**Background**

We are a start-up that lets visitors drive rovers across a tabletop lunar landscape while they watch live video in goggles. We need a small tracked, radio-controlled rover with a driver's-view camera. It must look like a crewed science-fiction truck, with a cab, a load bed, lamps and roof fittings that stand up to a close look. The first rovers must be with visitors this season, and we expect to need 10 a year.

**Goals**

- Reach at least 0.25 m/s on the flat, climb a 20 degree ramp and turn on the spot.
- Pass over 8 mm stones.
- Run for 45 minutes on a charge, at an average draw of 3.5 W.
- Let staff change the battery in under a minute without tools.
- Stop both drives from a switch on the rover, even if its software hangs, and stop by itself when the radio signal is lost.

**Constraints**

- Gates and tunnels limit it to 150 mm long, 120 mm wide and 100 mm high. Mass is at most 300 g.
- It works indoors at 10 to 30 °C, on dry, gritty ground.
- It must survive a hand leaning on the cab with 100 N, a run into a wall that puts 50 N on each of two points of the nose, and a jammed track.
- Our handsets work at 2.4 GHz and our goggles receive analogue video at 5.8 GHz. Video power is limited to 25 mW.
- Our chargers take two-cell, 7.4 V lithium packs with an XT30 plug and a three-way XH balance plug.
- Materials, bought parts and outside work should cost at most €180 a rover, with at most €200 of special tooling in all.

---

The loads come first. At the full 300 g, a 20 degree ramp pulls back with 0.3 × 9.81 × sin 20° = 1.0 N, or 0.5 N a track. A spot turn is similar. With a friction coefficient of 0.8, tracks 85 mm long and 91 mm apart need 0.8 × 2.94 × 85 / (4 × 91) = 0.55 N each. These are small forces. The hand on the cab and the jammed track will set more sizes than driving does.

**Tracks and two motors in 120 mm**

I could print link tracks, but thirty links a side means sixty pins a rover to fit, and grit in every one. A bought silicone track set is one loop a side, 14.6 mm wide, with matching 35 mm sprockets 85 mm apart. It needs no tooling, so it also suits the price. Its own stretch is its tension, so I add no tensioner. An 85 mm span of soft band would fold up over a stone, so I put a printed wheel halfway, which cuts the span to 42.5 mm. There is no suspension.

The motors lie across the hull, end to end, each straight on its sprocket. Two geared motors 50 mm long would need 100 mm, but 120 mm less two tracks leaves 91 mm. Micro metal gearmotors are 24 mm long, and leave 21 mm between their solder tags for the leads.

One sprocket turn moves twelve track pitches of 9.44 mm, or 113 mm, so the working radius is 18 mm. The ramp then asks 0.5 × 0.018 = 0.009 N m a side. I double that for the flexing track and call it 0.02 N m. The 150:1 motor is rated at 0.03 N m and stalls at 0.13. At its unloaded 150 rpm it gives 2.5 × 113 = 283 mm/s.

Each motor drops into a pocket 12.5 mm wide and 10.25 mm high. Two M1.6 screws hold its gearbox to a 1.5 mm pad in the hull's side, and a screwed cover with a foam cushion keeps the can down. The sprocket is pressed on to the end of the shaft's flat, 0.5 mm clear of the pad.

The free wheels turn on steel: the middle wheel on a 4 mm sleeve round an M3 bolt, the idler on the set's shoulder bolt. Tightening either against printed plastic would let it creep loose, so a 6 mm steel spacer passes through each axle boss and the bolt clamps metal from washer to nut.

**Shells without moulds**

One mould for one shell costs thousands, against €200 allowed, so the shells are printed. I split the hull 30 mm above the floor. The tub is then only 18 mm deep inside, and fingers and nuts reach the axles easily. A one-piece hull up to the rim would be 31.5 mm deep.

The tub and motor covers are PETG, because the motors warm them, and so is the battery door, whose latch has to bend. The upper hull, body, roof and larger fittings are PLA, which prints crisply and costs little. The lamp bezels, beacon and side box have edges that filament would blur, so they are resin. The black windows are cut from ABS sheet, 0.5 mm thick.

The halves of the hull meet on a 1 mm lip with 0.25 mm play and four screws. The body sits in a rebate in the rim. Two M2 screws reach it from below and one goes down through the deck.

**A battery that leaves without a screwdriver**

The duty needs 3.5 W × 0.75 h = 2.6 Wh. A 450 mAh pack at 7.4 V holds 3.3 Wh, so it uses 79 %. Putting the pack under a lift-off body would mean three screws and an aerial lead at every change. Instead it lies in a belly bay, 31 × 53 mm, over a door that a thumb opens from the stern. The supply lead has enough slack for the XT30 pair to come about 35 mm out and be parted in the open.

The pack, at 28 g and 22 mm behind the centre, offsets about three quarters of the moment of the two motors, 19 g at 42.5 mm ahead.

**Power, video and heat**

Both motors stalled draw 2 × 0.67 = 1.3 A. A slide switch small enough for the stern carries 0.5 A, so it only works a power transistor in the supply. With the switch open, the drives are dead whatever the processor does. One 32 × 48 mm board carries that transistor, the motor bridge, a processor and a 5 V converter. Its software is to hold the motors to 6 V. Each motor has its own resettable fuse, which is meant to cut off a jam at full speed without software. A motor that stalls at part speed may draw too little to trip it, so each half of the bridge is to return to ground through a 0.2 Ω resistor, where the processor can read that motor's current. These resistors aren't in the model yet. The processor's software is to stop a motor that draws over 0.2 A for a second. Driving at 0.02 N m takes about 0.14 A, and a jam that stays under the limit heats the motor little more than its rated 0.19 A does.

The receiver, camera and 25 mW transmitter are bought. The transmitter makes 0.7 W of heat. Its bare board has about 400 mm² of surface, and at 15 W/m²K it would run 115 K above the air. Taped to an aluminium plate with 1,640 mm² it runs about 28 K above. Slots in the belly and stern let air through.

The camera looks out of the nose 37.5 mm above the floor. The lamp tubes stand 6 mm ahead of its lens, so they meet a flat wall first. The roof rod is the video aerial.

The board's leads end in plugs, and slotted ribs grip them to keep a tug off the solder. How firmly they hold is to be tested. Only the two motor plugs are alike. No lead crosses a moving joint.

**Putting it together**

Spacers, nuts, motors and covers go into the open tub, then the free wheels and sprockets. The switch, board and receiver shelf follow, then the upper hull and the camera in its cradle. The finished body lies beside the hull while its aerial is plugged in, and is then screwed down. The battery goes in from below, and the tracks are stretched on last. For repairs, three screws free the body.

**Against the brief**

- **Size:** met, at 131.7 × 105.6 × 86.4 mm over lamps, tracks and aerial, within 150 × 120 × 100.
- **Mass:** estimated at 240 g of the 300 allowed; to be weighed.
- **Stones:** met under the belly, which is 10 mm up against 8; climbing one on a track is to be tested.
- **Speed:** not shown. The flexing track takes about 0.01 N m, which leaves 0.283 × (1 − 0.01 / 0.13) = 0.26 m/s against 0.25. It is to be timed; if it is short, the gear ratio must change.
- **Ramp and spot turn:** the torque is there, 0.02 against 0.03 N m. Grip is to be tested.
- **45 minutes at 3.5 W:** met on the pack's nominal charge; the real draw is to be measured.
- **Battery change:** met without tools; the minute is to be tested.
- **Stop switch:** met by the planned circuit alone; to be tested on the first board.
- **Stop on signal loss:** missed for now. The board can do it, but its software is still to be written. Before a rover goes to visitors, it must be shown to stop both motors when the handset is switched off in mid-drive.
- **Hand on the cab:** to be tested. The cab stands over the front axle, so each motor shaft takes about 50 N, 7 mm out from the start of its flat. That is 350 N mm on 2.0 mm³, or 175 MPa. A hand on the roof's edge puts about 85 N on one shaft and brings it near 300 MPa, which may bend it. The maker must state the shaft's yield strength; if that is too low, the sprockets need outer bearings.
- **Wall:** to be tested. The lamp tube sees 50 N / 20 mm² = 2.5 MPa, but the nose wall behind it is broken by the camera opening, so its bending has to be worked out before release.
- **Jammed track:** not yet met at part speed, and otherwise to be tested. At 0.13 N m the edge of the shaft's flat presses the ABS hub with about 39 MPa, close to what ABS bears; if the hub yields in the test, the sprocket needs a metal one. The fuse is a tight choice too. In a hull at an estimated 48 °C it holds 0.2 A against the motor's rated 0.19 A, and it needs up to 0.5 A to trip, which a motor stalled at part speed may not draw. At half speed it draws only about 0.5 × 0.67 = 0.34 A. That is well over the processor's 0.2 A limit, but the resistors must still be added to the board, and the software that applies the limit is still to be written. Before a rover goes to visitors, it must be shown to stop the motor of a track that is held at half speed.
- **Grit and warmth:** to be tested. Nothing is sealed, and the belly slots that cool the transmitter also admit dust; if it reaches the gears, the slots need a mesh. PLA softens near 60 °C, and in 48 °C air the transmitter's plate reaches about 76 °C, so the cab needs a temperature check, and PETG if it gets too warm.
- **Radio, video and charger:** the bands, video power and plugs are met by the bought units. The receiver must also share the handsets' protocol, which is to be tested.
- **Appearance:** to be judged on the first painted rover.
- **Price:** not costed; materials, bought parts and outside work must be summed against €180. Printing, the bought track set and the ready-made radio units serve it, and no piece needs a mould.
- **This season:** not shown; the board and its software still need dates.

design.py (build123d, millimetres) builds the pieces and their assembly, and ends with product, the parts list, where each made piece names the folder of its shop programs. Its other words: bodies: what moves as one, the first standing still; joins: how the copies of a body hold; joints: a tree, each at 0 in the pose drawn; holds_by: the pair that keeps a setting, or hand, or load; stops: copies that meet at the end of a range; couples: gears, screws, belts and cables; rolls: how it runs on the floor; cables: drawn only; order: each copy with the way it comes from, and how far; show: about six seconds of the product at work; along: threaded on before the wire is fixed; in_place: wound, tied or threaded where it sits; yearly: how many are made in a year; spec: the ratings, loads, sizes and flows of such a product; turn: leaves its place by turning; drives: what moves each axis; tools: tool points with their payload. Part 1 of 3:

FILE: design.py
"""Tracked FPV lunar rover. X points forward, Y left, Z up; the datum is on the floor under the middle axle.

The hulls, the battery door, the body and the roof are drawn on that datum; wheels, tracks and motors about their axle, with Z outboard.
A pair of numbers is a span: from, to.
"""
import math

from build123d import *


RIGHT, LEFT = -1, 1
SIDES = (RIGHT, LEFT)
PLAY = 0.25  # between printed pieces that nest
GLUE_GAP = 0.1
LEAD_IN = 0.4

# ---- Running gear: the 30T micro metal gearmotor track set
WHEELBASE = 85
AXLE_X = WHEELBASE / 2
WHEEL_R = 17.5
TRACK_R = 19.5
AXLE_Z = TRACK_R
TRACK_Y = 45.5
TRACK_W = 14.6
WHEEL_TEETH, TRACK_TEETH = 12, 30
TOOTH_ANGLE = 360 / WHEEL_TEETH
TRACK_PITCH = 2 * WHEELBASE / (TRACK_TEETH - WHEEL_TEETH)
RIBS_A_PITCH, RIB_GAP, RIB_H = 8, 0.7, 0.4
LUG_BASE, LUG_TIP, LUG_H, LUG_SPAN = 4.8, 1.8, 3.5, (1, 5.6)
ROOT_R, TOOTH_ROOT, TOOTH_TIP = 12.4, 4.6, 3.2
FLANGE_HALF = 0.7  # runs between the track's two rows of lugs
RIM_R, RIM_FACE, RIM_BACK = 13.5, 5.7, -2
RIM_ROOM = [(0, RIM_BACK), (11, RIM_BACK), (11, 2), (11.8, 2.6), (12.3, RIM_FACE), (0, RIM_FACE)]
TOOTH_CROWN = [(0, -5), (15.5, -5), (WHEEL_R, -3.2), (WHEEL_R, 3.2), (14.6, 4.6), (RIM_R, 5), (0, 5)]
SPOKES, SPOKE_W, SPOKE_SPAN, SPOKE_ANGLE = 6, 1.4, (-2, 2), 37
SPROCKET_HUB, HUB_CROWN_R = [(0, -7), (4.6, -7), (4.6, 2.2), (3.9, 2.6), (3.9, 5.5), (0, 5.5)], 1.2
SHAFT_D, SHAFT_FLAT, SHAFT_L, FLAT_L = 3, 2.5, 10, 8  # 3 mm D shaft of the N20 gearmotor
SHAFT_PRESS = 0.04
HUB_D, HUB_SPAN, HUB_BORE = 9, (-6.35, 1.65), 4.2
WHEEL_BORE = [(0, HUB_SPAN[0]), (HUB_BORE / 2 + LEAD_IN, HUB_SPAN[0]), (HUB_BORE / 2, HUB_SPAN[0] + LEAD_IN),
              (HUB_BORE / 2, HUB_SPAN[1] - LEAD_IN), (HUB_BORE / 2 + LEAD_IN, HUB_SPAN[1]), (0, HUB_SPAN[1])]
DISH_RIM_R, DISH_FACE, DISH_MOUTH_R, DISH_FLOOR_R = 13.2, 6.4, 10.7, 8.7
DISH_HUB_SPAN = (-6.3, 1.3)
SHOULDER_D, SHOULDER_L, BOLT_THREAD_L = 4, 8.3, 12  # the track set's M3 shoulder bolt, 0.3 of end play
SLEEVE_BORE, SLEEVE_L, MIDDLE_BOLT_L = 3.1, 8, 20  # spacer sleeve on an ISO 4762 M3, 0.4 of end play
BOLT_HEAD, IDLER_FLANGE, HEX_KEY = (5.5, 3), (7.4, 0.8), 2.5
M3, M3_HOLE, NUT_POCKET_AF = 3, 3.2, 5.8
SPACER_D, SPACER_L, SPACER_HOLE = 5, 6, 5.2  # steel, pushed through the hull's wall and glued
M3_NUT = dict(flats=5.5, hexagon=2.4, collar=(2.6, 2.2), high=4)  # ISO 10511 M3
WASHER_D, WASHER_T = 7, 0.5  # ISO 7089 M3

# ---- Hulls
HULL_HALF, HULL_X = 35, (-56, 63.5)
KEEL_Z, SEAM_Z, RIM_Z = 10, 30, 43.5
WALL, FLOOR_Z = 2.5, 12
ROOM_HALF = HULL_HALF - WALL
ROOM_X = (HULL_X[0] + WALL, HULL_X[1] - WALL)
STERN = [(-50, KEEL_Z), (HULL_X[0], 16), (HULL_X[0], SEAM_Z)]
BOW = (HULL_X[1], 28.5)
CHEEK_KNEE, CHEEK_R, CHEEK_FOOT_X = (HULL_X[1], 20), 17, 50.7
CHIN_ARC, CHIN_FOOT_X, CHIN_HALF = [(63, 21), (60.2, 13)], 56.4, 21
HULL_ROOM = [(ROOM_X[0], SEAM_Z), (ROOM_X[0], 17), (-48.5, FLOOR_Z), (49.5, FLOOR_Z), (56.75, 18), (60, 23), (60, SEAM_Z)]
SEAM_BEVEL, BOW_R = 0.3, 1.5
LIP_T, LIP_H = 1, 2
LIP_RUNS = [(-42, 18), (28, 53.5)]
END_LIP_RUN = (17, 24.5)
SKIN = WALL - LIP_T - PLAY
PANEL_PITCH, PANEL_LINES, PANEL_LINE_W, PANEL_LINE_DEPTH = 16, 7, 0.7, 0.3
EYE_HALF, EYE_Z, SILL_T = 9.5, (31, 44.5), 1
AXLE_BOSS_D, AXLE_BOSS_Y, NUT_BOSS_Y = 10, 38.5, 29.5
NUT_SEAT_Y = AXLE_BOSS_Y - SPACER_L
POST_D = 6
BOW_SCREWS, STERN_SCREWS = ([(x, s * 29) for s in SIDES] for x in (57.5, -50))
HULL_SCREWS = BOW_SCREWS + STERN_SCREWS
BOW_POST_FOOT = [(ROOM_X[1], 23), (57, 17.5), (54.5, 15.5)]
BODY_SCREWS = [(23, s * 29) for s in SIDES]
BODY_POST_D, BODY_SCREW_SEAT_Z, BODY_SCREW_WELL = 8, 26.5, 4.8
DECK_SCREW = (-50, 0)
VENTS, VENT_PITCH, VENT_W, VENT_X = 3, 5, 2, (37, 49)
STERN_VENT_Y, STERN_VENT_Z = (6, 10, 14), (34, 39.5)
STERN_BEAM_X, HULL_SCREW_WELL = -46.5, 4.4

# ---- Small fasteners
M2, M2_HOLE = 2, 2.4
TAPPER_L, PILOT_D, PILOT_DEPTH = 6, 1.6, 5.5  # 2 mm thread-forming screw
TAPPER_HEAD, TAPPER_TIP = (3.8, 1.65), (0.4, 1.6)
PLATE_T = 1.75  # what such a screw draws down
COVER_SCREW_L, COVER_T = 8, 3.5
FACE_SCREW_L, FACE_SCREW_HEAD, FACE_SCREW_HOLE, FACE_SCREW_SINK = 3, 3, 1.8, 3.6  # ISO 7046 M1.6
INSERT_D, INSERT_L, INSERT_HOLE_DEPTH = 3, 4, 5.5  # M2 heat-set insert
PAN_HEAD, PAN_TIP, CROSS = (4, 1.6), (1.5, 0.25), (2, 0.5, 1)  # ISO 7045 M2
M2_NUT = dict(flats=4, hexagon=1.6, collar=(1.9, 1.6), high=2.2)  # nylon-insert M2
BODY_SCREW_L, DECK_SCREW_L, SWITCH_SCREW_L, CAMERA_SCREW_L = 20, 10, 6, 4

# ---- Gearmotors, N20 size
MOTOR_W, MOTOR_H = 12, 10
MOTOR_FACE_Y = TRACK_Y + SPROCKET_HUB[0][1] - (SHAFT_L - FLAT_L)  # the sprocket, pressed home on the end of the flat, is in line with the wheels
GEARBOX_L, CAN_L, END_CAP_L = 9, 13.8, 1.2
MOTOR_L = GEARBOX_L + CAN_L + END_CAP_L
GEAR_PLATES = [(-9, -8.2), (-5.6, -4.9), (-0.8, 0)]
GEAR_PLATE_R, GEAR_POST, GEAR_POST_D = 0.6, (4.4, 3.4), 2.2
GEAR_CLUSTERS = [((-2.6, 2), 5.2, (-7.8, -7)), ((2.6, -2), 5.2, (-6.8, -6)), ((-3.6, 2.6), 4.4, (-4.6, -3.8)), ((3.6, -2.6), 4.4, (-3.6, -2.8))]
PINION_D, OUTPUT_GEAR_D, OUTPUT_GEAR_SPAN = 1.8, 6.8, (-2.4, -1)
BUSH_D, BUSH_H, BUSH_PLAY = 4, 0.7, 0.04
FACE_HOLE_D, FACE_HOLE_PITCH = 1.6, 9
TAG_PITCH, TAG_W, TAG_T, TAG_L = 8, 1.5, 0.3, 2
BRUSH_BOSS_D, BRUSH_BOSS_H = 4.6, 1
CAN_BEAD, CAN_BEAD_PITCH = (0.8, 0.5, 5), 3
MOTOR_TOP_Z = AXLE_Z + MOTOR_H / 2
MOTOR_BED_Z = MOTOR_TOP_Z + PLAY
MOTOR_BACK_Y = MOTOR_FACE_Y - MOTOR_L
MOTOR_BED_HALF, MOTOR_PAD_HALF, MOTOR_PAD_T, BUSH_HOLE = 12, 8, 1.5, 4.2
MOTOR_PAD_Y = MOTOR_FACE_Y + MOTOR_PAD_T
FACE_SCREWS = [(AXLE_X + s * FACE_HOLE_PITCH / 2, AXLE_Z) for s in SIDES]
COVER_HALF, COVER_CORNER = 11.5, 1
CUSHION, CUSHION_SQUEEZE = (6, 10, 1.5), 0.5
CUSHION_Y = MOTOR_FACE_Y - GEARBOX_L - CAN_L / 2
CUSHION_TOP_Z = MOTOR_TOP_Z + CUSHION[2] - CUSHION_SQUEEZE
COVER_SCREW_X, COVER_SCREW_Y = 9, (16, 28)
COVER_SCREWS = [(AXLE_X + a * COVER_SCREW_X, s * y) for s in SIDES for a in SIDES for y in COVER_SCREW_Y]

# ---- Battery bay and its door in the belly
BAY_X, BAY_HALF, BAY_T, BAY_PLAY = (-40.5, -9.5), 26.5, 1.5, 0.5
COAMING_Z, BAY_TOP_Z, NUT_WAY, BAY_STOP = 16, 24, (-38, 22.5), 4
DOOR_T, DOOR_SEAT = 4, 1.25
BAY_Z = KEEL_Z + DOOR_T
DOOR_NOSE = [(0, 0.5), (1.5, 2), (1.5, 2.5), (0, DOOR_T)]  # forward, up
LATCH_T, LATCH_SLOT, LATCH_SPAN = 1.6, 2.4, (0.5, 24.5)
BARB, BARB_SPAN, BARB_LAND = 0.75, (7.75, 10.75), 0.25
THUMB_WAY, THUMB_HOOD_HALF = [(7.5, KEEL_Z), (7.5, FLOOR_Z), (5, 14.5)], 12.5
BATTERY, BATTERY_R = (24, 45, 12), 1.5
BATTERY_X, BATTERY_Y = BAY_X[1] - BAY_PLAY - BATTERY[0] / 2, BAY_PLAY + BATTERY[1] / 2 - BAY_HALF
BATTERY_BACK_X, BATTERY_END_Y = BATTERY_X - BATTERY[0] / 2, BATTERY_Y + BATTERY[1] / 2
BATTERY_TOP_Z = BAY_Z + BATTERY[2]
PAD, PAD_SQUEEZE = (12, 30, 3), 1
# XT30U pair: section, keyed corners, shroud's wall, depth of mating, length of each half, pin pitch, pin, solder cup
XT30 = dict(wide=10.2, thick=5.2, key=1.5, wall=0.7, deep=6, male=8.5, female=5.5, pitch=5, pin=2, cup=(2.6, 3))
XT30_AT = (BAY_X[0] + GLUE_GAP + XT30["thick"] / 2, -1.5, BAY_Z + XT30["wide"] / 2)  # along the rear wall, clear of the pack
BALANCE_X = -22

# ---- Shelf, receiver, switch and board
SHELF_X, SHELF_Z = sum(BAY_X) / 2, BATTERY_TOP_Z + PAD[2] - PAD_SQUEEZE
SHELF, SHELF_HOLES, SHELF_NOTCH_D = (42, 34), (37, 28), 14
SHELF_SCREWS = [(SHELF_X + a * SHELF_HOLES[0] / 2, s * SHELF_HOLES[1] / 2) for a in SIDES for s in SIDES]
RECEIVER, RECEIVER_CAN, RECEIVER_AERIAL = (18, 11, 1), (8, 8, 1.6), (3, 3, 4)
FENCE_T, FENCE_H = 1, 1
SWITCH_Z, SWITCH_PLATE, SWITCH_CASE, SWITCH_HOLES = 23, (19.6, 5.8, 0.5), (10.6, 5.8, 5.6), 15  # SS12F15 slide switch
SWITCH_HOLE_D, SWITCH_FRONT_T = 2.2, 1.2
SWITCH_TAG, SWITCH_TAG_PITCH = (1.4, 0.5, 2.6), 3
KNOB, KNOB_L, KNOB_FOOT, SWITCH_THROW = 3, 5, (5, 4, 1.5), 3
BOARD_X, BOARD_Z, BOARD, BOARD_R = 13, 16, (32, 48, 1.6), 2
BOARD_TOP_Z = BOARD_Z + BOARD[2]
BOARD_HOLES = [(a * 12.8, s * 20.8) for a in SIDES for s in SIDES]
BOARD_HOLE_D, BOARD_POST_D = 2.2, 5
BOARD_SCREWS = [(BOARD_X + x, y) for x, y in BOARD_HOLES]
# JST and Molex sockets: pitch, end beyond the last pin, depth behind and before the pin row, height, pin, hole
PH = dict(pitch=2, end=1.95, back=1.7, front=2.8, high=6, pin=0.5, hole=0.75)
XH = dict(pitch=2.5, end=2.45, back=2.35, front=3.4, high=7, pin=0.64, hole=1)
ZH = dict(pitch=1.5, end=1.5, back=1.3, front=2.2, high=4.5, pin=0.5, hole=0.73)
PICOBLADE = dict(pitch=1.25, end=1.5, back=2.05, front=1.15, high=4.2, pin=0.32, hole=0.5)
SOCKET_WALL, SOCKET_FLOOR, PIN_TAIL, PLUG_PROUD, PLUG_KEY = 0.55, 1.6, 3.2, 2, 1.4
PLUG_RIM, PLUG_PLAY, CONTACT_GRIP = 1, 0.03, 0.02
# Each connector: series, ways, the middle of its pin row on the board. Only the two motors' plugs are alike
CONNECTORS = {
    "battery": (XH, 2, (-11.5, -11)),
    "receiver": (PH, 3, (-11.5, 0.5)),
    "switch": (ZH, 2, (-11.5, 11)),
    "right motor": (PH, 2, (11.5, -10)),
    "video": (PICOBLADE, 2, (11.5, 0)),
    "left motor": (PH, 2, (11.5, 10)),
}

# ---- Camera and video transmitter
LENS_Z, LENS_X, LENS_D, LENS_RING_D, LENS_GLASS_D, LENS_SAG = 37.5, 63.75, 7.6, 4.6, 3.2, 0.5
CAMERA, CAMERA_R, CAMERA_FRONT_X, CAMERA_THREAD_L = (8, 14, 14), 1, 55, 3  # the 14 x 14 nano format, with M2 holes on the lens axis
CAMERA_X = CAMERA_FRONT_X - CAMERA[0] / 2
CRADLE_HALF = EYE_HALF - PLAY
CRADLE_X, CRADLE_FACE_T = (36, 62.25), 1.5
CRADLE_FLOOR_T, CHEEK_TOP_Z = 1.5, 41.5
LEAD_POST_Y, COAX_POST_Y, COAX_POST_T = (2, CRADLE_HALF), (-17, -19), 3.5
CAMERA_SCREW_SEAT_Y, CAMERA_SCREW_WELL = 8.75, 4.4
CRADLE_SCREWS = [(57.5, s * 12.5) for s in SIDES]
LENS_HOLE_D, LENS_HOOD_D, LENS_HOOD_DEPTH, FACE_RIB_W = 8, 10.5, 0.4, 2
VTX_X, VTX_Z, VTX, VTX_CAN = 41.5, 36, (1, 15.6, 13), (1.8, 10, 7)
VTX_TOP_Z = VTX_Z + VTX[2]
UFL_D, UFL_H, UFL_AT = 2, 1.25, (-5, 11)  # U.FL socket, above the hull's rim
UFL_PLUG_D, UFL_PLUG_SPAN, UFL_TAIL, UFL_TAIL_AT = 2.6, (0.4, 2.3), (1.5, 4), 1.5
UFL_FOOT = (VTX_X - VTX[0] / 2, UFL_AT[0], VTX_Z + UFL_AT[1])
COAX_AT = (UFL_FOOT[0] - UFL_TAIL_AT, UFL_FOOT[1] - UFL_TAIL[1], UFL_FOOT[2])
COOLER_T, COOLER_HALF, COOLER_SPAN, COOLER_CORNER = 1.21, 25, (SEAM_Z + PLAY - VTX_Z, VTX[2]), 2
COOLER_X = (VTX_X + VTX[0] / 2, VTX_X + VTX[0] / 2 + COOLER_T)

# ---- Wiring
POWER_WIRE, MOTOR_WIRE, SIGNAL_WIRE, COAX = 1.2, 0.9, 0.8, 1.1  # outside diameters: AWG 24, 28 and 30, and 50 ohm coax
WIRE_BEND = 3.3  # radius, in diameters
VIDEO_RUN_Z, SHELF_RUN_Z, MOTOR_RUN_Z, CAMERA_RUN_Z = 35, 34.5, 30, 52.5
BATTERY_LOOPS = [(-18, -31, SHELF_RUN_Z, -21), (-20.5, -29, 37, -18.5)]  # each lead's slack: x out, y astern, z back, y down
PACK_LEAD_X, PACK_LEAD_Y, BALANCE_LEAD_X = -28.5, 23.5, -26
MOTOR_DROP_X, MOTOR_LANES = 30.5, (4, 6.5)
SWITCH_LANES, SWITCH_RUN_X = (6, 8), (-6, -36)
VIDEO_RISE_X, VTX_PADS_Y, PAD_EDGE = 33, (3.5, 5.5, 1.5), 1.5
COMB_T, COMB_ABOVE = 2, 2
MOTOR_COMB_X, SHELF_COMB_X, SHELF_COMB_Y, BATTERY_COMB_Y = 34.5, -12, (-3.5, 10), (-14.5, -7.5)
COAX_LOOP = [(COAX_AT[0], -24, 56), (55, -24, 56), (55, 24, 56), (38, 24, 58), (38, 0, 58)]

# ---- Nose lamps
BEZEL_Z, BEZEL_H, BEZEL_DEPTH, BEZEL_FLOOR, BEZEL_RIM, BEZEL_R = 38, 10.6, 3, 1.4, 1.2, 1.8
SMALL_BEZEL_W, WIDE_BEZEL_W = 10, 15.6
SMALL_BEZEL_Y, WIDE_BEZEL_Y = (-30.5, 14.6), (-17.3, 27.8)
SMALL_PEG_PITCH, WIDE_PEG_PITCH = 3.6, 8
PEG_D, PEG_L, PEG_HOLE = 1.8, 1.2, 2
TUBE_AT, TUBE_D, TUBE_BORE, TUBE_L = 2.7, 7, 4.8, 6.2
SPOT_AT = (-3.8, -1)
HEAD_LAMP, SPOT_LAMP, CORNER_LAMP = (6, 4.1, 2.7), (3.8, 3.4, 1.2), (3, 1.5, 0.8)  # across, high, dome
CORNER_LAMP_Y, CORNER_LAMP_Z = -32.8, (48.8, 53)
CORNER_RIVET_Y, CORNER_RIVET_DROP, CORNER_RIVET_D = -34.4, 2, 1

# ---- Body
BODY_Z, LEDGE_Z, BED_Z, BELT_Z, CAB_Z, ROOF_Z = 42.5, 45.25, 48, 55.75, 63.5, 70
PLINTH_HALF = HULL_HALF - SKIN - PLAY
PLINTH_X = (HULL_X[0] + SKIN + PLAY, HULL_X[1] - SKIN - PLAY)
BODY_HALF, CAB_HALF = 32, 30.5
BED_WALL_TOP_Z, BED_WALL_Y = 55.25, 35.5
BED_WALL = [(BODY_HALF, 43.75), (PLINTH_HALF, 43.75), (BED_WALL_Y, 45.5), (35.8, 46.75), (BED_WALL_Y, 48.25), (34.2, 49.25), (34.2, 49.75), (BED_WALL_Y, 52.5), (BED_WALL_Y, BED_WALL_TOP_Z), (BODY_HALF, BED_WALL_TOP_Z)]
TAIL_X = -58
TAIL_RAKE = [(TAIL_X, 54), (-55, 49.5), (-55, RIM_Z), (TAIL_X, RIM_Z)]
BED_RIBS, BED_POCKET, BED_POCKET_X, BED_T = 5, (9, 56), -17.5, 2
BED_POCKET_PITCH = 11
WHEEL_BOX_X, WHEEL_BOX_Y = -31, 27
ENGINE_X, ENGINE_SHOULDER_Z, ENGINE_HALF = (11, 28), 61.75, 31
ENGINE_ROOM, ENGINE_ROOM_HALF = [(13.5, BODY_Z), (13.5, 54.5), (20.5, 61.5), (27.5, 54.5), (27.5, BODY_Z)], 25
BEAM = [(13, CAB_Z), (11.25, 65.25), (11.25, 69), (17, 69), (17, CAB_Z)]
SCREEN_FOOT_X, SCREEN_TOP_X = 63.5, 57.5
CAB_ROOM, CAB_ROOM_HALF = [(30, BODY_Z), (60, BODY_Z), (60, 56), (55, 62.5), (55, CAB_Z), (30, CAB_Z)], 28.5
DOOR_TOP = [(ENGINE_X[1], 58), (43.5, 58), (45.75, BELT_Z)]
STEP = [(BODY_HALF, 46.5), (PLINTH_HALF, 46.5), (PLINTH_HALF, 47.25), (HULL_HALF, 48.75), (HULL_HALF, 49.25), (BODY_HALF, 50.75)]
BUMPER_HALF, BUMPER_X, BUMPER_Z = 34, (46.5, 66.5), 45.75
BUMPER_BEVEL, BUMPER_UNDERCUT = 2, 1
CORNER_Y, CORNER_FRONT_X, CORNER_TOP_Z, CORNER_FOOT, CORNER_R = (-35.75, -29.5), 67, 55.25, (42.5, 49), 0.8
NUMBER_PLATE, NUMBER_PLATE_AT, CORNER_RECESS, CORNER_RECESS_AT = (9, 7.2), (51.2, 50.2), (6.4, 7.2), (59.8, 50.2)
RELIEF, RELIEF_R = 0.4, 1.2
CAB_SEAM_Y, CAB_SEAM_W = 14.5, 1
BUMPER_TABS, BUMPER_TAB = (-27.5, -14.5), (1.2, 1.75)
ROOF_PEGS, ROOF_PEG_D, ROOF_PEG_H = [(32, s * 26.5) for s in SIDES], 3, 2
PANE_T = 0.5
SCREEN_RUN, SCREEN_RISE = SCREEN_FOOT_X - SCREEN_TOP_X, CAB_Z - BELT_Z
SCREEN_LEAN = math.degrees(math.atan2(SCREEN_RUN, SCREEN_RISE))
FRONT_PANE = (2 * (CAB_HALF + PANE_T), round(math.hypot(SCREEN_RUN, SCREEN_RISE) - PANE_T, 1))
SIDE_PANE = [*DOOR_TOP, (SCREEN_FOOT_X, BELT_Z), (SCREEN_TOP_X, CAB_Z), (ENGINE_X[1], CAB_Z)]

# ---- Roof and what stands on it
ROOF_HALF = 31.75
ROOF = [(24.75, CAB_Z), (59.25, CAB_Z), (59.25, 64.25), (53.5, ROOF_Z), (28, ROOF_Z), (28, 65.25), (24.75, 64.25)]
ROOF_RAILS, ROOF_RAIL_X, ROOF_RAIL_H = [(-29, -27.5), (27.5, 29), (12.5, 14)], (28, 50.5), 1.25
ROOF_COVERS_X, ROOF_COVER_Y, ROOF_COVER_Z, ROOF_COVER_BEVEL = [(17.5, 28), (29, 39.5)], (16, ROOF_RAILS[1][0]), 72.75, 0.75
ROOF_POCKET_X, ROOF_POCKET_HALF, ROOF_T = (35, 44), 28, 2
HATCH_AT, HATCH_SEAT_D = (38.8, -17.2), 21
HATCH_Z = ROOF_Z + ROOF_RAIL_H
HATCH_BASE_R, HATCH_BASE_H, HATCH_R, HATCH_FOOT_H, HATCH_WALL_H, HATCH_H = 12.7, 0.5, 10.2, 2.25, 5.25, 7.75
HATCH_PEG_D, BEACON_PEG_D, SPIGOT_H = 8, 4, 1.5
AERIAL_AT, AERIAL_D, AERIAL_TOP_Z, AERIAL_FOOT_D, AERIAL_FOOT_H = (48, 0), 3.1, 86.4, 4.2, 1.5
COLLAR_D, COLLAR_H, COLLAR_RIM, COLLAR_DEPTH = 7.6, 2, 1, 0.5
AERIAL_Z, AERIAL_SHANK_L = ROOF_Z + COLLAR_H - COLLAR_DEPTH, 7
AERIAL_HOLE = 3.5  # passes the U.FL plug on the aerial's lead, and lies under its foot
BEACON_AT, BEACON_D, BEACON_CORE_D, BEACON_FOOT_H, BEACON_H, BEACON_WINDOW_X, CAP_H = (44.8, 22.8), 9.2, 6.2, 3.5, 7.7, 1.5, 2.2
BEACON_WINDOW_R = 1

# ---- Side fittings
LOCKER_X, LOCKER_DEPTH, LOCKER_INSET = 6, 8, 0.75
LOCKER_DOOR = [(3, 0), (21.5, 0), (21.5, 3.25), (17.25, 3.25), (17.25, 16.5), (0, 16.5), (0, 3.25), (2.75, 2)]
LOCKER_BOX = [(6.75, 5.75), (22, 5.75), (25, 6.5), (26.25, 9.25), (24.75, 10.75), (24.75, 18.5), (6.75, 18.5)]
LOCKER_SEAM, LOCKER_LATCH_X, LOCKER_LATCH_Z, LOCKER_LATCH_D = (17.25, 18), 22.25, (11.75, 13.9, 16), 1.5
LOCKER_KEY_X, LOCKER_KEY_W, LOCKER_KEY_T, LOCKER_KEY_H = 12, 4, 1.25, 10
BOX_AT, BOX, BOX_R, BOX_CORNER = (-5.4, 52.4), (15.6, 9.8, 6), 1, 2.6
BOX_LATCH, BOX_HINGE_D, BOX_HINGE_L, BOX_PEG_PITCH = (1.2, 4), 1.2, 6, 8
BOX_SLOT_L = 3  # takes up the scatter of the pegs' pitch between the two prints
BOX_RELIEF_H = 1  # along the lower edge of the box's back
ARCH_X, ARCH_T = -30, 5
ARCH = [(0, 0), (0, 1.25), (24, 12.75), (28, 14.25), (40.75, 14.25), (40.75, 0), (34, 0), (34, 7.5)]
ARCH_CROWN, ARCH_FOOT = [(31.8, 10.3), (27, 10.9)], [(7.25, 1.5), (7.25, 0)]
ARCH_TENONS, TENON_H = [(1.5, 5.5), (35.5, 39.5)], 3.5
BRACKET_X, BRACKET_Y, BRACKET_T = -55.5, 26, 4
BRACKET = [(0.75, 0), (0, 1), (0, 12.5), (4.75, 12.5), (12, 5.25), (12, 0)]
BRACKET_EYE, BRACKET_TENON = [(2.5, 5.25), (8, 5.25), (2.5, 10.75)], (3, 8.5)

STANDING = (Align.CENTER, Align.CENTER, Align.MIN)


def both(size):
    return -size, size


def around(middle, size):
    return middle - size / 2, middle + size / 2


def sided(side, span):
    return side * span[0], side * span[1]


def block(x, y, z, mode=Mode.ADD):
    """A box between three spans."""
    with Locations((sum(x) / 2, sum(y) / 2, sum(z) / 2)):
        Box(*(abs(b - a) for a, b in (x, y, z)), mode=mode)


def rounds(places, d, z, mode=Mode.ADD):
    """Upright posts, or holes, over a span of height."""
    with Locations(*[(x, y, min(z)) for x, y in places]):
        Cylinder(d / 2, abs(z[1] - z[0]), align=STANDING, mode=mode)


def rounds_across(places, d, y, mode=Mode.ADD):
    """Bosses, or holes, along Y at places (x, z)."""
    with Locations(*[(x, sum(y) / 2, z) for x, z in places]):
        Cylinder(d / 2, abs(y[1] - y[0]), rotation=(90, 0, 0), mode=mode)


def rounds_along(places, d, x, mode=Mode.ADD):
    """Bosses, or holes, along X at places (y, z)."""
    with Locations(*[(sum(x) / 2, y, z) for y, z in places]):
        Cylinder(d / 2, abs(x[1] - x[0]), rotation=(0, 90, 0), mode=mode)


def outline(plane, points):
    with BuildSketch(plane) as sketch:
        with BuildLine():
            Polyline(*points, close=True)
        make_face()
    return sketch.sketch


def across(points, y, mode=Mode.ADD):
    """A side view (x, z), extruded over a span of Y."""
    extrude(outline(Plane.XZ.offset(-min(y)), points), abs(y[1] - y[0]), dir=(0, 1, 0), mode=mode)


def along(points, x, mode=Mode.ADD):
    """A cross-section (y, z), extruded over a span of X."""
    extrude(outline(Plane.YZ.offset(min(x)), points), abs(x[1] - x[0]), dir=(1, 0, 0), mode=mode)


def turned(points, mode=Mode.ADD):
    """A half section (r, z), revolved about Z."""
    revolve(outline(Plane.XZ, points), Axis.Z, mode=mode)


def pegs(places, d, foot, high):
    """Locating pegs that stand on a face, or hang under it, each with a lead-in."""
    way = math.copysign(1, high)
    rounds(places, d, (foot, foot + high - way * LEAD_IN))
    with Locations(*[(x, y, foot + high - way * LEAD_IN) for x, y in places]):
        Cone(d / 2, d / 2 - LEAD_IN, LEAD_IN, align=STANDING, rotation=(90 - 90 * way, 0, 0))


def tenon(x, thick):
    """Hangs under a piece that is drawn on its side, with a lead-in at both ends."""
    start, end = x
    points = [(start, 0), (start, LEAD_IN - TENON_H), (start + LEAD_IN, -TENON_H), (end - LEAD_IN, -TENON_H), (end, LEAD_IN - TENON_H), (end, 0)]
    extrude(outline(Plane.XY, points), thick, dir=(0, 0, 1))


def pilots(places, top):
    rounds(places, PILOT_D, (top - PILOT_DEPTH, top), Mode.SUBTRACT)


def comb(x, y, foot, lanes, d, z):
    """A rib across leads that run along X at height z, with a slot as wide as each."""
    block(around(x, COMB_T), y, (foot, z + COMB_ABOVE))
    for lane in lanes:
        block(around(x, COMB_T), around(lane, d), (z - d / 2, z + COMB_ABOVE), Mode.SUBTRACT)


def outboard(side, x, y, z=AXLE_Z):
    """A place at y from the middle on that side, with Z pointing outboard."""
    return Location((x, side * y, z), (-90 * side, 0, 0))


def facing(way, x, y, z):
    """A place with Z pointing ahead (1) or astern (-1) and Y up."""
    return Location(Plane((x, y, z), x_dir=(0, way, 0), z_dir=(way, 0, 0)))


def mirrored(half):
    """A whole cross-section (y, z) from its left half."""
    return [*half, *[(-y, z) for y, z in half[::-1]]]


def door_section(play):
    """Across the battery door, whose bevelled ends stop it in the hull's seat."""
    half = BAY_HALF + DOOR_SEAT + play
    return mirrored([(half, KEEL_Z), (half, BAY_Z - DOOR_SEAT), (BAY_HALF, BAY_Z + play)])


def body_posts(z):
    """Round the body's screws, joined to the hull's sides over their whole width."""
    rounds(BODY_SCREWS, BODY_POST_D, z)
    for x, y in BODY_SCREWS:
        block(around(x, BODY_POST_D), (y, math.copysign(ROOM_HALF, y)), z)


def lips(section, longer=0, mode=Mode.ADD):
    """A section (outward, up) that runs along the inside edge of the hulls' seam, at the sides and the bow."""
    for side in SIDES:
        for start, end in LIP_RUNS:
            along([(side * (ROOM_HALF + u), SEAM_Z + v) for u, v in section], (start - longer, end + longer), mode)
        across([(ROOM_X[1] + u, SEAM_Z + v) for u, v in section], sided(side, (END_LIP_RUN[0] - longer, END_LIP_RUN[1] + longer)), mode)


BEZEL_PEGS = [(y + s * pitch / 2, BEZEL_Z) for ys, pitch in ((SMALL_BEZEL_Y, SMALL_PEG_PITCH), (WIDE_BEZEL_Y, WIDE_PEG_PITCH)) for y in ys for s in SIDES]
FREE_AXLES = [(0, AXLE_Z), (-AXLE_X, AXLE_Z)]


# ================================================================ Hulls


def make_lower_hull():
    with BuildPart() as hull:
        # Tub, with a rounded chin between two raked cheeks
        with BuildSketch(Plane.XZ) as flank:
            Polygon(*STERN[::-1], (CHEEK_FOOT_X, KEEL_Z), CHEEK_KNEE, (HULL_X[1], SEAM_Z), align=None)
            fillet(flank.vertices().sort_by_distance(CHEEK_KNEE)[0], CHEEK_R)
        extrude(amount=HULL_HALF, both=True)
        fillet([edge for face in hull.faces().filter_by(Axis.Y) for edge in face.edges() if edge.center().X > CHEEK_FOOT_X], BOW_R)
        with BuildSketch(Plane.XZ):
            with BuildLine():
                ThreePointArc(BOW, *CHIN_ARC)
                Polyline(CHIN_ARC[-1], (CHIN_FOOT_X, KEEL_Z), (CHEEK_FOOT_X, KEEL_Z), BOW)
            make_face()
        extrude(amount=CHIN_HALF, both=True)
        chamfer(hull.faces().sort_by(Axis.Z)[-1].edges(), SEAM_BEVEL)
        across(HULL_ROOM, both(ROOM_HALF), Mode.SUBTRACT)
        block((HULL_X[1] - SILL_T, HULL_X[1]), both(CRADLE_HALF), (SEAM_Z - SEAM_BEVEL, EYE_Z[0]))

        # Lips that locate the upper hull
        lips([(0, 0), (LIP_T, 0), (LIP_T, LIP_H - LEAD_IN), (LIP_T - LEAD_IN, LIP_H), (0, LIP_H)])
        for side in SIDES:
            block((HULL_ROOM[-1][0], ROOM_X[1]), sided(side, END_LIP_RUN), (SEAM_Z, SEAM_Z + LIP_H))

        for side in SIDES:
            # Motor bed, open behind for motors of any length, and the pad outside that the gearbox is screwed to
            bed = [(AXLE_X - MOTOR_BED_HALF, FLOOR_Z), *HULL_ROOM[3:6], (HULL_ROOM[5][0], MOTOR_BED_Z), (AXLE_X - MOTOR_BED_HALF, MOTOR_BED_Z)]
            across(bed, sided(side, (MOTOR_BACK_Y, ROOM_HALF)))
            rise = MOTOR_PAD_Y - HULL_HALF
            pad = [(ROOM_HALF, KEEL_Z), (HULL_HALF, KEEL_Z), (MOTOR_PAD_Y, KEEL_Z + rise), (MOTOR_PAD_Y, MOTOR_TOP_Z + WALL), (ROOM_HALF, MOTOR_TOP_Z + WALL)]
            along([(side * y, z) for y, z in pad], around(AXLE_X, 2 * MOTOR_PAD_HALF))
            half = MOTOR_W / 2 + PLAY
            block(around(AXLE_X, 2 * half), sided(side, (MOTOR_BACK_Y, MOTOR_FACE_Y)), (MOTOR_TOP_Z - MOTOR_H, MOTOR_BED_Z), Mode.SUBTRACT)
            mouth = [(-half, -LEAD_IN), (half, -LEAD_IN), (half + LEAD_IN, 0), (-half - LEAD_IN, 0)]
            across([(AXLE_X + u, MOTOR_BED_Z + v) for u, v in mouth], sided(side, (MOTOR_BACK_Y, ROOM_HALF)), Mode.SUBTRACT)
            rounds_across([(AXLE_X, AXLE_Z)], BUSH_HOLE, sided(side, (MOTOR_FACE_Y, MOTOR_PAD_Y)), Mode.SUBTRACT)
            with Locations(*[outboard(side, x, MOTOR_PAD_Y, z) for x, z in FACE_SCREWS]):
                CounterSinkHole(FACE_SCREW_HOLE / 2, FACE_SCREW_SINK / 2, MOTOR_PAD_T, 90)

            # Axle bosses on gussets, each bored for a steel spacer and with a captive nut behind it
            reach = AXLE_BOSS_Y - HULL_HALF
            for x, z in FREE_AXLES:
                foot = z - AXLE_BOSS_D / 2
                boss = [(HULL_HALF, foot - reach), (AXLE_BOSS_Y, foot), (AXLE_BOSS_Y, z), (HULL_HALF, z)]
                along([(side * u, v) for u, v in boss], around(x, AXLE_BOSS_D))
                block(around(x, AXLE_BOSS_D), sided(side, (NUT_BOSS_Y, ROOM_HALF)), (FLOOR_Z, z + AXLE_BOSS_D / 2))
            rounds_across(FREE_AXLES, AXLE_BOSS_D, sided(side, (HULL_HALF, AXLE_BOSS_Y)))
            with BuildSketch(Plane.XZ.offset(-side * NUT_SEAT_Y)):
                with Locations(*FREE_AXLES):
                    RegularPolygon(NUT_POCKET_AF / 2, 6, major_radius=False)
            extrude(amount=NUT_SEAT_Y - NUT_BOSS_Y, dir=(0, -side, 0), mode=Mode.SUBTRACT)
            with BuildSketch(Plane.XZ.offset(-side * NUT_BOSS_Y)):
                with Locations(*FREE_AXLES):
                    RegularPolygon(NUT_POCKET_AF / 2 + LEAD_IN, 6, major_radius=False)
            extrude(amount=-side * LEAD_IN, taper=45, mode=Mode.SUBTRACT)
            with Locations(*[outboard(side, x, AXLE_BOSS_Y, z) for x, z in FREE_AXLES]):
                CounterSinkHole(SPACER_HOLE / 2, SPACER_HOLE / 2 + SEAM_BEVEL, SPACER_L, 90)

        # Grip for the motors' leads
        comb(MOTOR_COMB_X, both(MOTOR_BACK_Y), FLOOR_Z, [s * y for s in SIDES for y in MOTOR_LANES], MOTOR_WIRE, AXLE_Z)

        # Battery bay: a coaming that braces the rear axles' bosses, and walls that leave a way for their nuts and the switch
        block((BAY_X[0] - BAY_T, BAY_X[1] + 2 * BAY_T), both(NUT_BOSS_Y), (FLOOR_Z, COAMING_Z))
        block((BAY_X[0] - BAY_T, NUT_WAY[0]), both(NUT_WAY[1]), (COAMING_Z, BAY_TOP_Z))
        block((NUT_WAY[0], BAY_X[1] + BAY_T), both(BAY_HALF + BAY_T), (COAMING_Z, BAY_TOP_Z))
        across([*HULL_ROOM[1:3], (BAY_X[0], FLOOR_Z), (BAY_X[0], HULL_ROOM[1][1])], both(THUMB_HOOD_HALF))
        block(BAY_X, both(BAY_HALF), (KEEL_Z, BAY_TOP_Z), Mode.SUBTRACT)
        block((BAY_X[0] - BAY_T, BAY_X[0]), around(0, SWITCH_CASE[0] + 2 * BAY_T), (HULL_ROOM[1][1], BAY_TOP_Z), Mode.SUBTRACT)

        # Two stops keep the pack off the plugs that lie behind and beside it
        stop = [(0, COAMING_Z), (BAY_STOP, COAMING_Z + BAY_STOP), (BAY_STOP, BAY_TOP_Z), (0, BAY_TOP_Z)]
        along([(u - BAY_HALF, z) for u, z in stop], around(BATTERY_BACK_X - BAY_PLAY - BAY_T / 2, BAY_T))
        across([(BAY_X[1] - u, z) for u, z in stop], around(BATTERY_END_Y + BAY_PLAY + BAY_T / 2, BAY_T))

        # Screw posts
        rounds(SHELF_SCREWS, POST_D, (FLOOR_Z, SHELF_Z))
        rounds(BOARD_SCREWS, BOARD_POST_D, (FLOOR_Z, BOARD_Z))
        body_posts((FLOOR_Z, SEAM_Z))
        for x, y in HULL_SCREWS + CRADLE_SCREWS:
            inner, wall = x - math.copysign(POST_D / 2, x), ROOM_X[x > 0]
            foot = BOW_POST_FOOT if x > 0 else [*HULL_ROOM[1:3], (inner, FLOOR_Z)]
            span = (y - math.copysign(POST_D / 2, y), math.copysign(ROOM_HALF, y)) if (x, y) in HULL_SCREWS else around(y, POST_D)
            across([(inner, SEAM_Z), (wall, SEAM_Z), *foot], span)
        pilots(HULL_SCREWS + CRADLE_SCREWS, SEAM_Z)
        pilots(COVER_SCREWS, MOTOR_BED_Z)
        pilots(SHELF_SCREWS, SHELF_Z)
        rounds(BOARD_SCREWS, PILOT_D, (KEEL_Z, BOARD_Z), Mode.SUBTRACT)
        rounds(BODY_SCREWS, BODY_SCREW_WELL, (KEEL_Z, BODY_SCREW_SEAT_Z), Mode.SUBTRACT)
        rounds(BODY_SCREWS, M2_HOLE, (KEEL_Z, SEAM_Z), Mode.SUBTRACT)

        # The door's seat, the groove for its nose, the ledges for its barbs, and a way for the thumb from the stern
        along(door_section(PLAY), BAY_X, Mode.SUBTRACT)
        across([(BAY_X[1] + u, KEEL_Z + PLAY + v) for u, v in DOOR_NOSE], both(BAY_HALF + DOOR_SEAT + PLAY), Mode.SUBTRACT)
        deep = BARB + 2 * PLAY
        ledge = [(BAY_X[0], FLOOR_Z), (BAY_X[0] - deep, FLOOR_Z), (BAY_X[0] - deep, BAY_Z - PLAY), (BAY_X[0], BAY_Z - PLAY + deep)]
        across(ledge, both(BARB_SPAN[1] + 2 * PLAY), Mode.SUBTRACT)
        along(mirrored(THUMB_WAY), (HULL_X[0], BAY_X[0]), Mode.SUBTRACT)

        # Switch slot in the stern, and air inlets under the transmitter
        stern = (HULL_X[0], ROOM_X[0])
        block(stern, around(0, KNOB + SWITCH_THROW + 4 * PLAY), around(SWITCH_Z, KNOB + 4 * PLAY), Mode.SUBTRACT)
        rounds_along([(s * SWITCH_HOLES / 2, SWITCH_Z) for s in SIDES], M2_HOLE, stern, Mode.SUBTRACT)
        with BuildSketch(Plane.XY.offset(KEEL_Z)):
            with Locations((sum(VENT_X) / 2, 0)):
                with GridLocations(0, VENT_PITCH, 1, VENTS):
                    SlotOverall(VENT_X[1] - VENT_X[0], VENT_W)
        extrude(amount=FLOOR_Z - KEEL_Z, mode=Mode.SUBTRACT)
    return hull.part


def make_upper_hull():
    with BuildPart() as hull:
        block(HULL_X, both(HULL_HALF), (SEAM_Z, RIM_Z))
        fillet(hull.edges().filter_by(Axis.Z).group_by(Axis.X)[-1], BOW_R)
        chamfer(hull.faces().sort_by(Axis.Z)[0].edges(), SEAM_BEVEL)
        block(ROOM_X, both(ROOM_HALF), (SEAM_Z, RIM_Z), Mode.SUBTRACT)

        # Beam that takes the deck screw's pull to the corners
        block((ROOM_X[0], STERN_BEAM_X), both(ROOM_HALF), (SEAM_Z, BODY_Z))
        rounds(STERN_SCREWS, HULL_SCREW_WELL, (SEAM_Z + PLATE_T, BODY_Z), Mode.SUBTRACT)

        # Rebates for the body's plinth and the lower hull's lips
        block((HULL_X[0] + SKIN, HULL_X[1] - SKIN), both(HULL_HALF - SKIN), (BODY_Z, RIM_Z), Mode.SUBTRACT)
        lips([(0, 0), (WALL - SKIN, 0), (WALL - SKIN, LIP_H + PLAY), (0, LIP_H + PLAY + WALL - SKIN)], PLAY, Mode.SUBTRACT)

        # Lugs at the bow, and posts for the body's screws
        for x, y in BOW_SCREWS:
            block((x - POST_D / 2, ROOM_X[1]), (y - math.copysign(POST_D / 2, y), math.copysign(ROOM_HALF, y)), (SEAM_Z, SEAM_Z + PLATE_T))
        body_posts((SEAM_Z, BODY_Z))
        rounds(HULL_SCREWS + BODY_SCREWS, M2_HOLE, (SEAM_Z, BODY_Z), Mode.SUBTRACT)
        rounds([DECK_SCREW], INSERT_D, (BODY_Z - INSERT_HOLE_DEPTH, BODY_Z), Mode.SUBTRACT)

        # Camera opening, holes for the bezels' pegs, panel lines
        block((ROOM_X[1], HULL_X[1]), both(EYE_HALF), (SEAM_Z, RIM_Z), Mode.SUBTRACT)
        rounds_along(BEZEL_PEGS, PEG_HOLE, (HULL_X[1] - PEG_L - PLAY, HULL_X[1]), Mode.SUBTRACT)
        with Locations((0, 0, SEAM_Z)):
            with GridLocations(PANEL_PITCH, 2 * HULL_HALF, PANEL_LINES, 2):
                Box(PANEL_LINE_W, 2 * PANEL_LINE_DEPTH, RIM_Z - SEAM_Z, align=STANDING, mode=Mode.SUBTRACT)

        # Air outlets in the stern
        for y in STERN_VENT_Y:
            for side in SIDES:
                block((HULL_X[0], STERN_BEAM_X), around(side * y, VENT_W), STERN_VENT_Z, Mode.SUBTRACT)
    return hull.part


def make_motor_cover():
    """Shuts the motor's pocket and carries its cushion."""
    length = ROOM_HALF - PLAY - MOTOR_BACK_Y
    with BuildPart() as cover:
        block(both(COVER_HALF), (0, length), (0, COVER_T))
        chamfer(cover.edges().filter_by(Axis.Z), COVER_CORNER)
        block(around(0, CUSHION[0] + 4 * PLAY), around(CUSHION_Y - MOTOR_BACK_Y, CUSHION[1] + 4 * PLAY), (0, CUSHION_TOP_Z - MOTOR_BED_Z), Mode.SUBTRACT)
        rounds([(s * COVER_SCREW_X, y - MOTOR_BACK_Y) for s in SIDES for y in COVER_SCREW_Y], M2_HOLE, (0, COVER_T), Mode.SUBTRACT)
    return cover.part


def make_motor_cushion():
    """Firm foam under the cover, which keeps the can down on its bed.."""
    with BuildPart() as cushion:
        with BuildSketch():
            Rectangle(*CUSHION[:2])
        extrude(amount=CUSHION[2])
    return cushion.part


def make_battery_door():
    """Hooks in by its nose and snaps shut. A thumb pushes both latch arms forward, with about 3 N, and the battery's pad springs it open.."""
    rear, front = BAY_X[0] + PLAY, BAY_X[1] - PLAY
    barb = [(rear, FLOOR_Z), (BAY_X[0] - BARB, FLOOR_Z), (BAY_X[0] - BARB, FLOOR_Z + BARB_LAND), (rear, BAY_Z)]
    with BuildPart() as door:
        across([(rear, KEEL_Z), (front, KEEL_Z), *[(front + u, KEEL_Z + v) for u, v in DOOR_NOSE], (rear, BAY_Z)], both(HULL_HALF))
        along(door_section(0), HULL_X, Mode.INTERSECT)

        # Two arms along the rear edge, which bend in the plane of the layers; the slot ends their travel
        with BuildSketch(Plane.XY.offset(KEEL_Z)):
            with Locations((rear + LATCH_T + LATCH_SLOT / 2, 0)):
                RectangleRounded(LATCH_SLOT, 2 * LATCH_SPAN[1], LATCH_T / 2)
            with Locations((rear + LATCH_T / 2, 0)):
                Rectangle(2 * LATCH_T, 2 * LATCH_SPAN[0])
        extrude(amount=DOOR_T, mode=Mode.SUBTRACT)
        for side in SIDES:
            across(barb, sided(side, BARB_SPAN))
    return door.part


def make_shelf():
    """Roofs the battery bay, carries the receiver in a low fence, and grips its leads, the switch's and the battery's.."""
    lanes = [*pin_lanes("receiver"), *SWITCH_LANES]
    with BuildPart() as shelf:
        with BuildSketch():
            RectangleRounded(*SHELF, POST_D / 2)
            with GridLocations(*SHELF_HOLES, 2, 2):
                Circle(M2_HOLE / 2, mode=Mode.SUBTRACT)
            with Locations((-SHELF[0] / 2, 0)):  # a way for the switch's leads
                Circle(SHELF_NOTCH_D / 2, mode=Mode.SUBTRACT)
        extrude(amount=PLATE_T)
        with BuildSketch(Plane.XY.offset(PLATE_T)):
            Rectangle(RECEIVER[0] + 2 * (PLAY + FENCE_T), RECEIVER[1] + 2 * (PLAY + FENCE_T))
            Rectangle(RECEIVER[0] + 2 * PLAY, RECEIVER[1] + 2 * PLAY, mode=Mode.SUBTRACT)
        extrude(amount=FENCE_H)
        comb(SHELF_COMB_X - SHELF_X, SHELF_COMB_Y, PLATE_T, lanes, SIGNAL_WIRE, SHELF_RUN_Z - SHELF_Z)
        comb(SHELF_COMB_X - SHELF_X, BATTERY_COMB_Y, PLATE_T, pin_lanes("battery"), POWER_WIRE, SHELF_RUN_Z - SHELF_Z)
    return shelf.part


def make_battery_pad():
    """Soft foam under the shelf, which presses the battery on to its door.."""
    with BuildPart() as pad:
        with BuildSketch():
            Rectangle(*PAD[:2])
        extrude(amount=PAD[2])
    return pad.part

def make_camera_cradle():
    """Its face fills the nose opening. The origin is on the seam, under the camera's middle."""
    rear, front = (x - CAMERA_X for x in CRADLE_X)
    lens = [(0, LENS_Z - SEAM_Z)]
    with BuildPart() as cradle:
        block((rear, front), both(CRADLE_HALF), (0, CRADLE_FLOOR_T))
        block((front - CRADLE_FACE_T, front), both(CRADLE_HALF), (0, EYE_Z[1] - PLAY - SEAM_Z))
        rounds_along(lens, LENS_HOLE_D, (front - CRADLE_FACE_T, front), Mode.SUBTRACT)
        rounds_along(lens, LENS_HOOD_D, (front - LENS_HOOD_DEPTH, front), Mode.SUBTRACT)
        block((front - LENS_HOOD_DEPTH, front), around(0, FACE_RIB_W), (LENS_Z + LENS_D / 2 - SEAM_Z, EYE_Z[1] - SEAM_Z), Mode.SUBTRACT)

        # Cheeks with the camera's screw holes; it hangs between them, in a window of the floor
        cheek = (CAMERA[1] / 2 + GLUE_GAP, CRADLE_HALF)
        for side in SIDES:
            block((rear, front), sided(side, cheek), (0, CHEEK_TOP_Z - SEAM_Z))
            rounds_across(lens, CAMERA_SCREW_WELL, sided(side, (CAMERA_SCREW_SEAT_Y, CRADLE_HALF)), Mode.SUBTRACT)
        rounds_across(lens, M2_HOLE, both(CRADLE_HALF), Mode.SUBTRACT)
        block((COOLER_X[1] - CAMERA_X, CAMERA[0] / 2 + 2 * PLAY), both(cheek[0]), (0, CRADLE_FLOOR_T), Mode.SUBTRACT)

        # Posts that grip the transmitter's supply leads and the aerial's; between them a finger reaches the U.FL socket from astern
        top = VTX_TOP_Z + COMB_ABOVE - SEAM_Z
        block((rear, rear + CRADLE_FACE_T), LEAD_POST_Y, (0, top))
        block((rear, VTX_X - CAMERA_X), cheek, (0, top))
        for y in VTX_PADS_Y[:2]:
            block((rear, rear + CRADLE_FACE_T), around(y, SIGNAL_WIRE), (VTX_TOP_Z - SIGNAL_WIRE - SEAM_Z, top), Mode.SUBTRACT)
        coax_x, coax_z = COAX_AT[0] - CAMERA_X, COAX_AT[2] - SEAM_Z
        (near, far), tip = COAX_POST_Y, coax_z + COMB_ABOVE
        along([(-CRADLE_HALF, 0), (far, 0), (far, tip), (near, tip), (-CRADLE_HALF, VTX_Z - SEAM_Z)], around(coax_x, COAX_POST_T))
        block(around(coax_x, COAX), (far, -CRADLE_HALF), (coax_z - COAX / 2, tip), Mode.SUBTRACT)

        # Slots for the transmitter and its cooling plate, and two ears
        block(around(VTX_X - CAMERA_X, VTX[0] + 2 * PLAY), around(0, VTX[1] + 2 * PLAY), (VTX_Z - SEAM_Z, top), Mode.SUBTRACT)
        block(around(sum(COOLER_X) / 2 - CAMERA_X, COOLER_T + 2 * GLUE_GAP), both(CRADLE_HALF), (VTX_Z - SEAM_Z, top), Mode.SUBTRACT)
        ears = [(x - CAMERA_X, y) for x, y in CRADLE_SCREWS]
        for x, y in ears:
            block(around(x, POST_D), (math.copysign(CRADLE_HALF, y), y), (0, PLATE_T))
        rounds(ears, POST_D, (0, PLATE_T))
        rounds(ears, M2_HOLE, (0, PLATE_T), Mode.SUBTRACT)
    return cradle.part


def make_cooling_plate():
    """Spreads the transmitter's 0.7 W into the cab. Drawn flat, with Y up."""
    low, high = COOLER_SPAN
    with BuildPart() as plate:
        with BuildSketch() as blank:
            with Locations((0, low)):
                Rectangle(2 * COOLER_HALF, high - low, align=(Align.CENTER, Align.MIN))
            chamfer(blank.vertices(), COOLER_CORNER)
            Rectangle(2 * (CRADLE_HALF + PLAY), high, align=(Align.CENTER, Align.MAX), mode=Mode.SUBTRACT)
        extrude(amount=COOLER_T)
    return plate.part


# ================================================================ Body


def lamp_dome(d, high, dome):
    """A dummy lamp."""
    with BuildPart() as lamp:
        with BuildSketch(Plane.XZ):
            with BuildLine():
                Polyline((0, high), (0, 0), (d / 2, 0), (d / 2, high - dome))
                TangentArc((0, high), (d / 2, high - dome), tangent=(1, 0))
            make_face()
        revolve(axis=Axis.Z)
    return lamp.part


def make_body():
    cab_side = [(ENGINE_X[1], LEDGE_Z), (PLINTH_X[1], LEDGE_Z), (PLINTH_X[1], BELT_Z), *DOOR_TOP[::-1]]
    undercut = [(BUMPER_X[1] - BUMPER_UNDERCUT, BUMPER_Z), (BUMPER_X[1], BUMPER_Z + BUMPER_TAB[1])]
    bumper = [(BUMPER_X[0], BUMPER_Z), *undercut, (BUMPER_X[1], BELT_Z - BUMPER_BEVEL), (BUMPER_X[1] - BUMPER_BEVEL, BELT_Z), (BUMPER_X[0], BELT_Z)]
    panel = [(CORNER_FOOT[0], BUMPER_Z), (CORNER_FRONT_X, BUMPER_Z), (CORNER_FRONT_X, CORNER_TOP_Z), (BUMPER_X[0], CORNER_TOP_Z), (BUMPER_X[0], CORNER_FOOT[1]), CORNER_FOOT]
    with BuildPart() as body:
        # Cargo bed: profiled side walls with a rubbing rail, raked at the tail
        for side in SIDES:
            along([(side * y, z) for y, z in BED_WALL], (TAIL_X, LOCKER_X - PLAY))
        across(TAIL_RAKE, both(2 * HULL_HALF), Mode.SUBTRACT)
        block(PLINTH_X, both(PLINTH_HALF), (BODY_Z, LEDGE_Z))
        chamfer(body.faces().sort_by(Axis.Z)[0].edges(), LEAD_IN)
        block((PLINTH_X[0], ENGINE_X[0]), both(BODY_HALF), (LEDGE_Z, BED_Z))
        for side in SIDES:
            block((WHEEL_BOX_X, ENGINE_X[0]), sided(side, (WHEEL_BOX_Y, BODY_HALF)), (BED_Z, BED_WALL_TOP_Z))

        # Engine bay with its cross beam
        block(ENGINE_X, both(BODY_HALF), (LEDGE_Z, ENGINE_SHOULDER_Z))
        block(ENGINE_X, both(ENGINE_HALF), (ENGINE_SHOULDER_Z, CAB_Z))
        across(BEAM, both(CAB_HALF))

        # Cab: the panes lie on its upper walls
        across([(ENGINE_X[1], LEDGE_Z), (PLINTH_X[1], LEDGE_Z), (PLINTH_X[1], BELT_Z), *SIDE_PANE[3:]], both(CAB_HALF))
        for side in SIDES:
            across(cab_side, sided(side, (CAB_HALF, BODY_HALF)))
            along([(side * y, z) for y, z in STEP], (ENGINE_X[1], BUMPER_X[0]))
            block((ENGINE_X[1], PLINTH_X[1]), sided(side, (BODY_HALF, PLINTH_HALF)), (LEDGE_Z, STEP[0][1]))

        # Bumper with its seam rib and tabs, and the corner panel on the right
        across(bumper, both(BUMPER_HALF))
        block((undercut[0][0], BUMPER_X[1] + RELIEF), around(CAB_SEAM_Y, CAB_SEAM_W), (BUMPER_Z, BELT_Z - BUMPER_BEVEL))
        for y in BUMPER_TABS:
            block((undercut[0][0], BUMPER_X[1]), around(y, BUMPER_TAB[0]), (BUMPER_Z, BUMPER_Z + BUMPER_TAB[1]))
        across(panel, CORNER_Y)
        fillet(body.edges().filter_by(Axis.Z).group_by(Axis.X)[-1].sort_by(Axis.Y)[0], CORNER_R)
        rounds_along([(CORNER_RIVET_Y, z - CORNER_RIVET_DROP) for z in CORNER_LAMP_Z], CORNER_RIVET_D, (CORNER_FRONT_X, CORNER_FRONT_X + RELIEF))
        with BuildSketch(Plane.XZ.offset(-CORNER_Y[0])):
            with Locations(NUMBER_PLATE_AT):
                RectangleRounded(*NUMBER_PLATE, RELIEF_R)
        extrude(amount=RELIEF / 2)
        with BuildSketch(Plane.XZ.offset(-CORNER_Y[0])):
            with Locations(CORNER_RECESS_AT):
                RectangleRounded(*CORNER_RECESS, RELIEF_R)
        extrude(amount=-RELIEF, mode=Mode.SUBTRACT)
        lamp = lamp_dome(*CORNER_LAMP)
        with Locations(*[facing(1, CORNER_FRONT_X, CORNER_LAMP_Y, z) for z in CORNER_LAMP_Z]):
            add(lamp)

        # Rooms, open below, and the head of the camera opening
        across(CAB_ROOM, both(CAB_ROOM_HALF), Mode.SUBTRACT)
        across(ENGINE_ROOM, both(ENGINE_ROOM_HALF), Mode.SUBTRACT)
        with Locations((BED_POCKET_X, 0, BODY_Z)):
            with GridLocations(BED_POCKET_PITCH, 0, BED_RIBS, 1):
                Box(*BED_POCKET, BED_Z - BED_T - BODY_Z, align=STANDING, mode=Mode.SUBTRACT)
        block((CAB_ROOM[1][0], PLINTH_X[1]), both(EYE_HALF), (BODY_Z, EYE_Z[1]), Mode.SUBTRACT)

        # Seats of the roof, lockers, side box, rails and brackets
        rounds(ROOF_PEGS, POST_D, (BODY_Z, CAB_Z))
        pegs(ROOF_PEGS, ROOF_PEG_D, CAB_Z, ROOF_PEG_H)
        block(around(BOX_AT[0], BOX[0] - 2 * BOX_R), (-BED_WALL_Y, -BODY_HALF), (BED_Z, BED_WALL_TOP_Z))
        with BuildSketch(Plane.XZ.offset(BED_WALL_Y)):  # the front hole locates the side box, the rear slot keeps it level
            with Locations((BOX_AT[0] + BOX_PEG_PITCH / 2, BOX_AT[1])):
                Circle(PEG_HOLE / 2)
            with Locations((BOX_AT[0] - BOX_PEG_PITCH / 2, BOX_AT[1])):
                SlotOverall(BOX_SLOT_L, PEG_HOLE)
        extrude(amount=-(PEG_L + PLAY), mode=Mode.SUBTRACT)
        for side in SIDES:
            block(around(LOCKER_X + LOCKER_KEY_X, LOCKER_KEY_W), sided(side, (BODY_HALF, BODY_HALF + LOCKER_KEY_T)), (LEDGE_Z, LEDGE_Z + LOCKER_KEY_H))
            for start, end in ARCH_TENONS:
                block((ARCH_X + start - PLAY, ARCH_X + end + PLAY), sided(side, (WHEEL_BOX_Y, BODY_HALF)), (BED_WALL_TOP_Z - TENON_H - PLAY, BED_WALL_TOP_Z), Mode.SUBTRACT)
            block((BRACKET_X + BRACKET_TENON[0] - PLAY, BRACKET_X + BRACKET_TENON[1] + PLAY), around(side * (BRACKET_Y - BRACKET_T / 2), BRACKET_T + 2 * PLAY), (BED_Z - TENON_H - PLAY, BED_Z), Mode.SUBTRACT)
        rounds(BODY_SCREWS, INSERT_D, (BODY_Z, BODY_Z + INSERT_HOLE_DEPTH), Mode.SUBTRACT)
        rounds([DECK_SCREW], M2_HOLE, (BODY_Z, BED_Z), Mode.SUBTRACT)
    return body.part
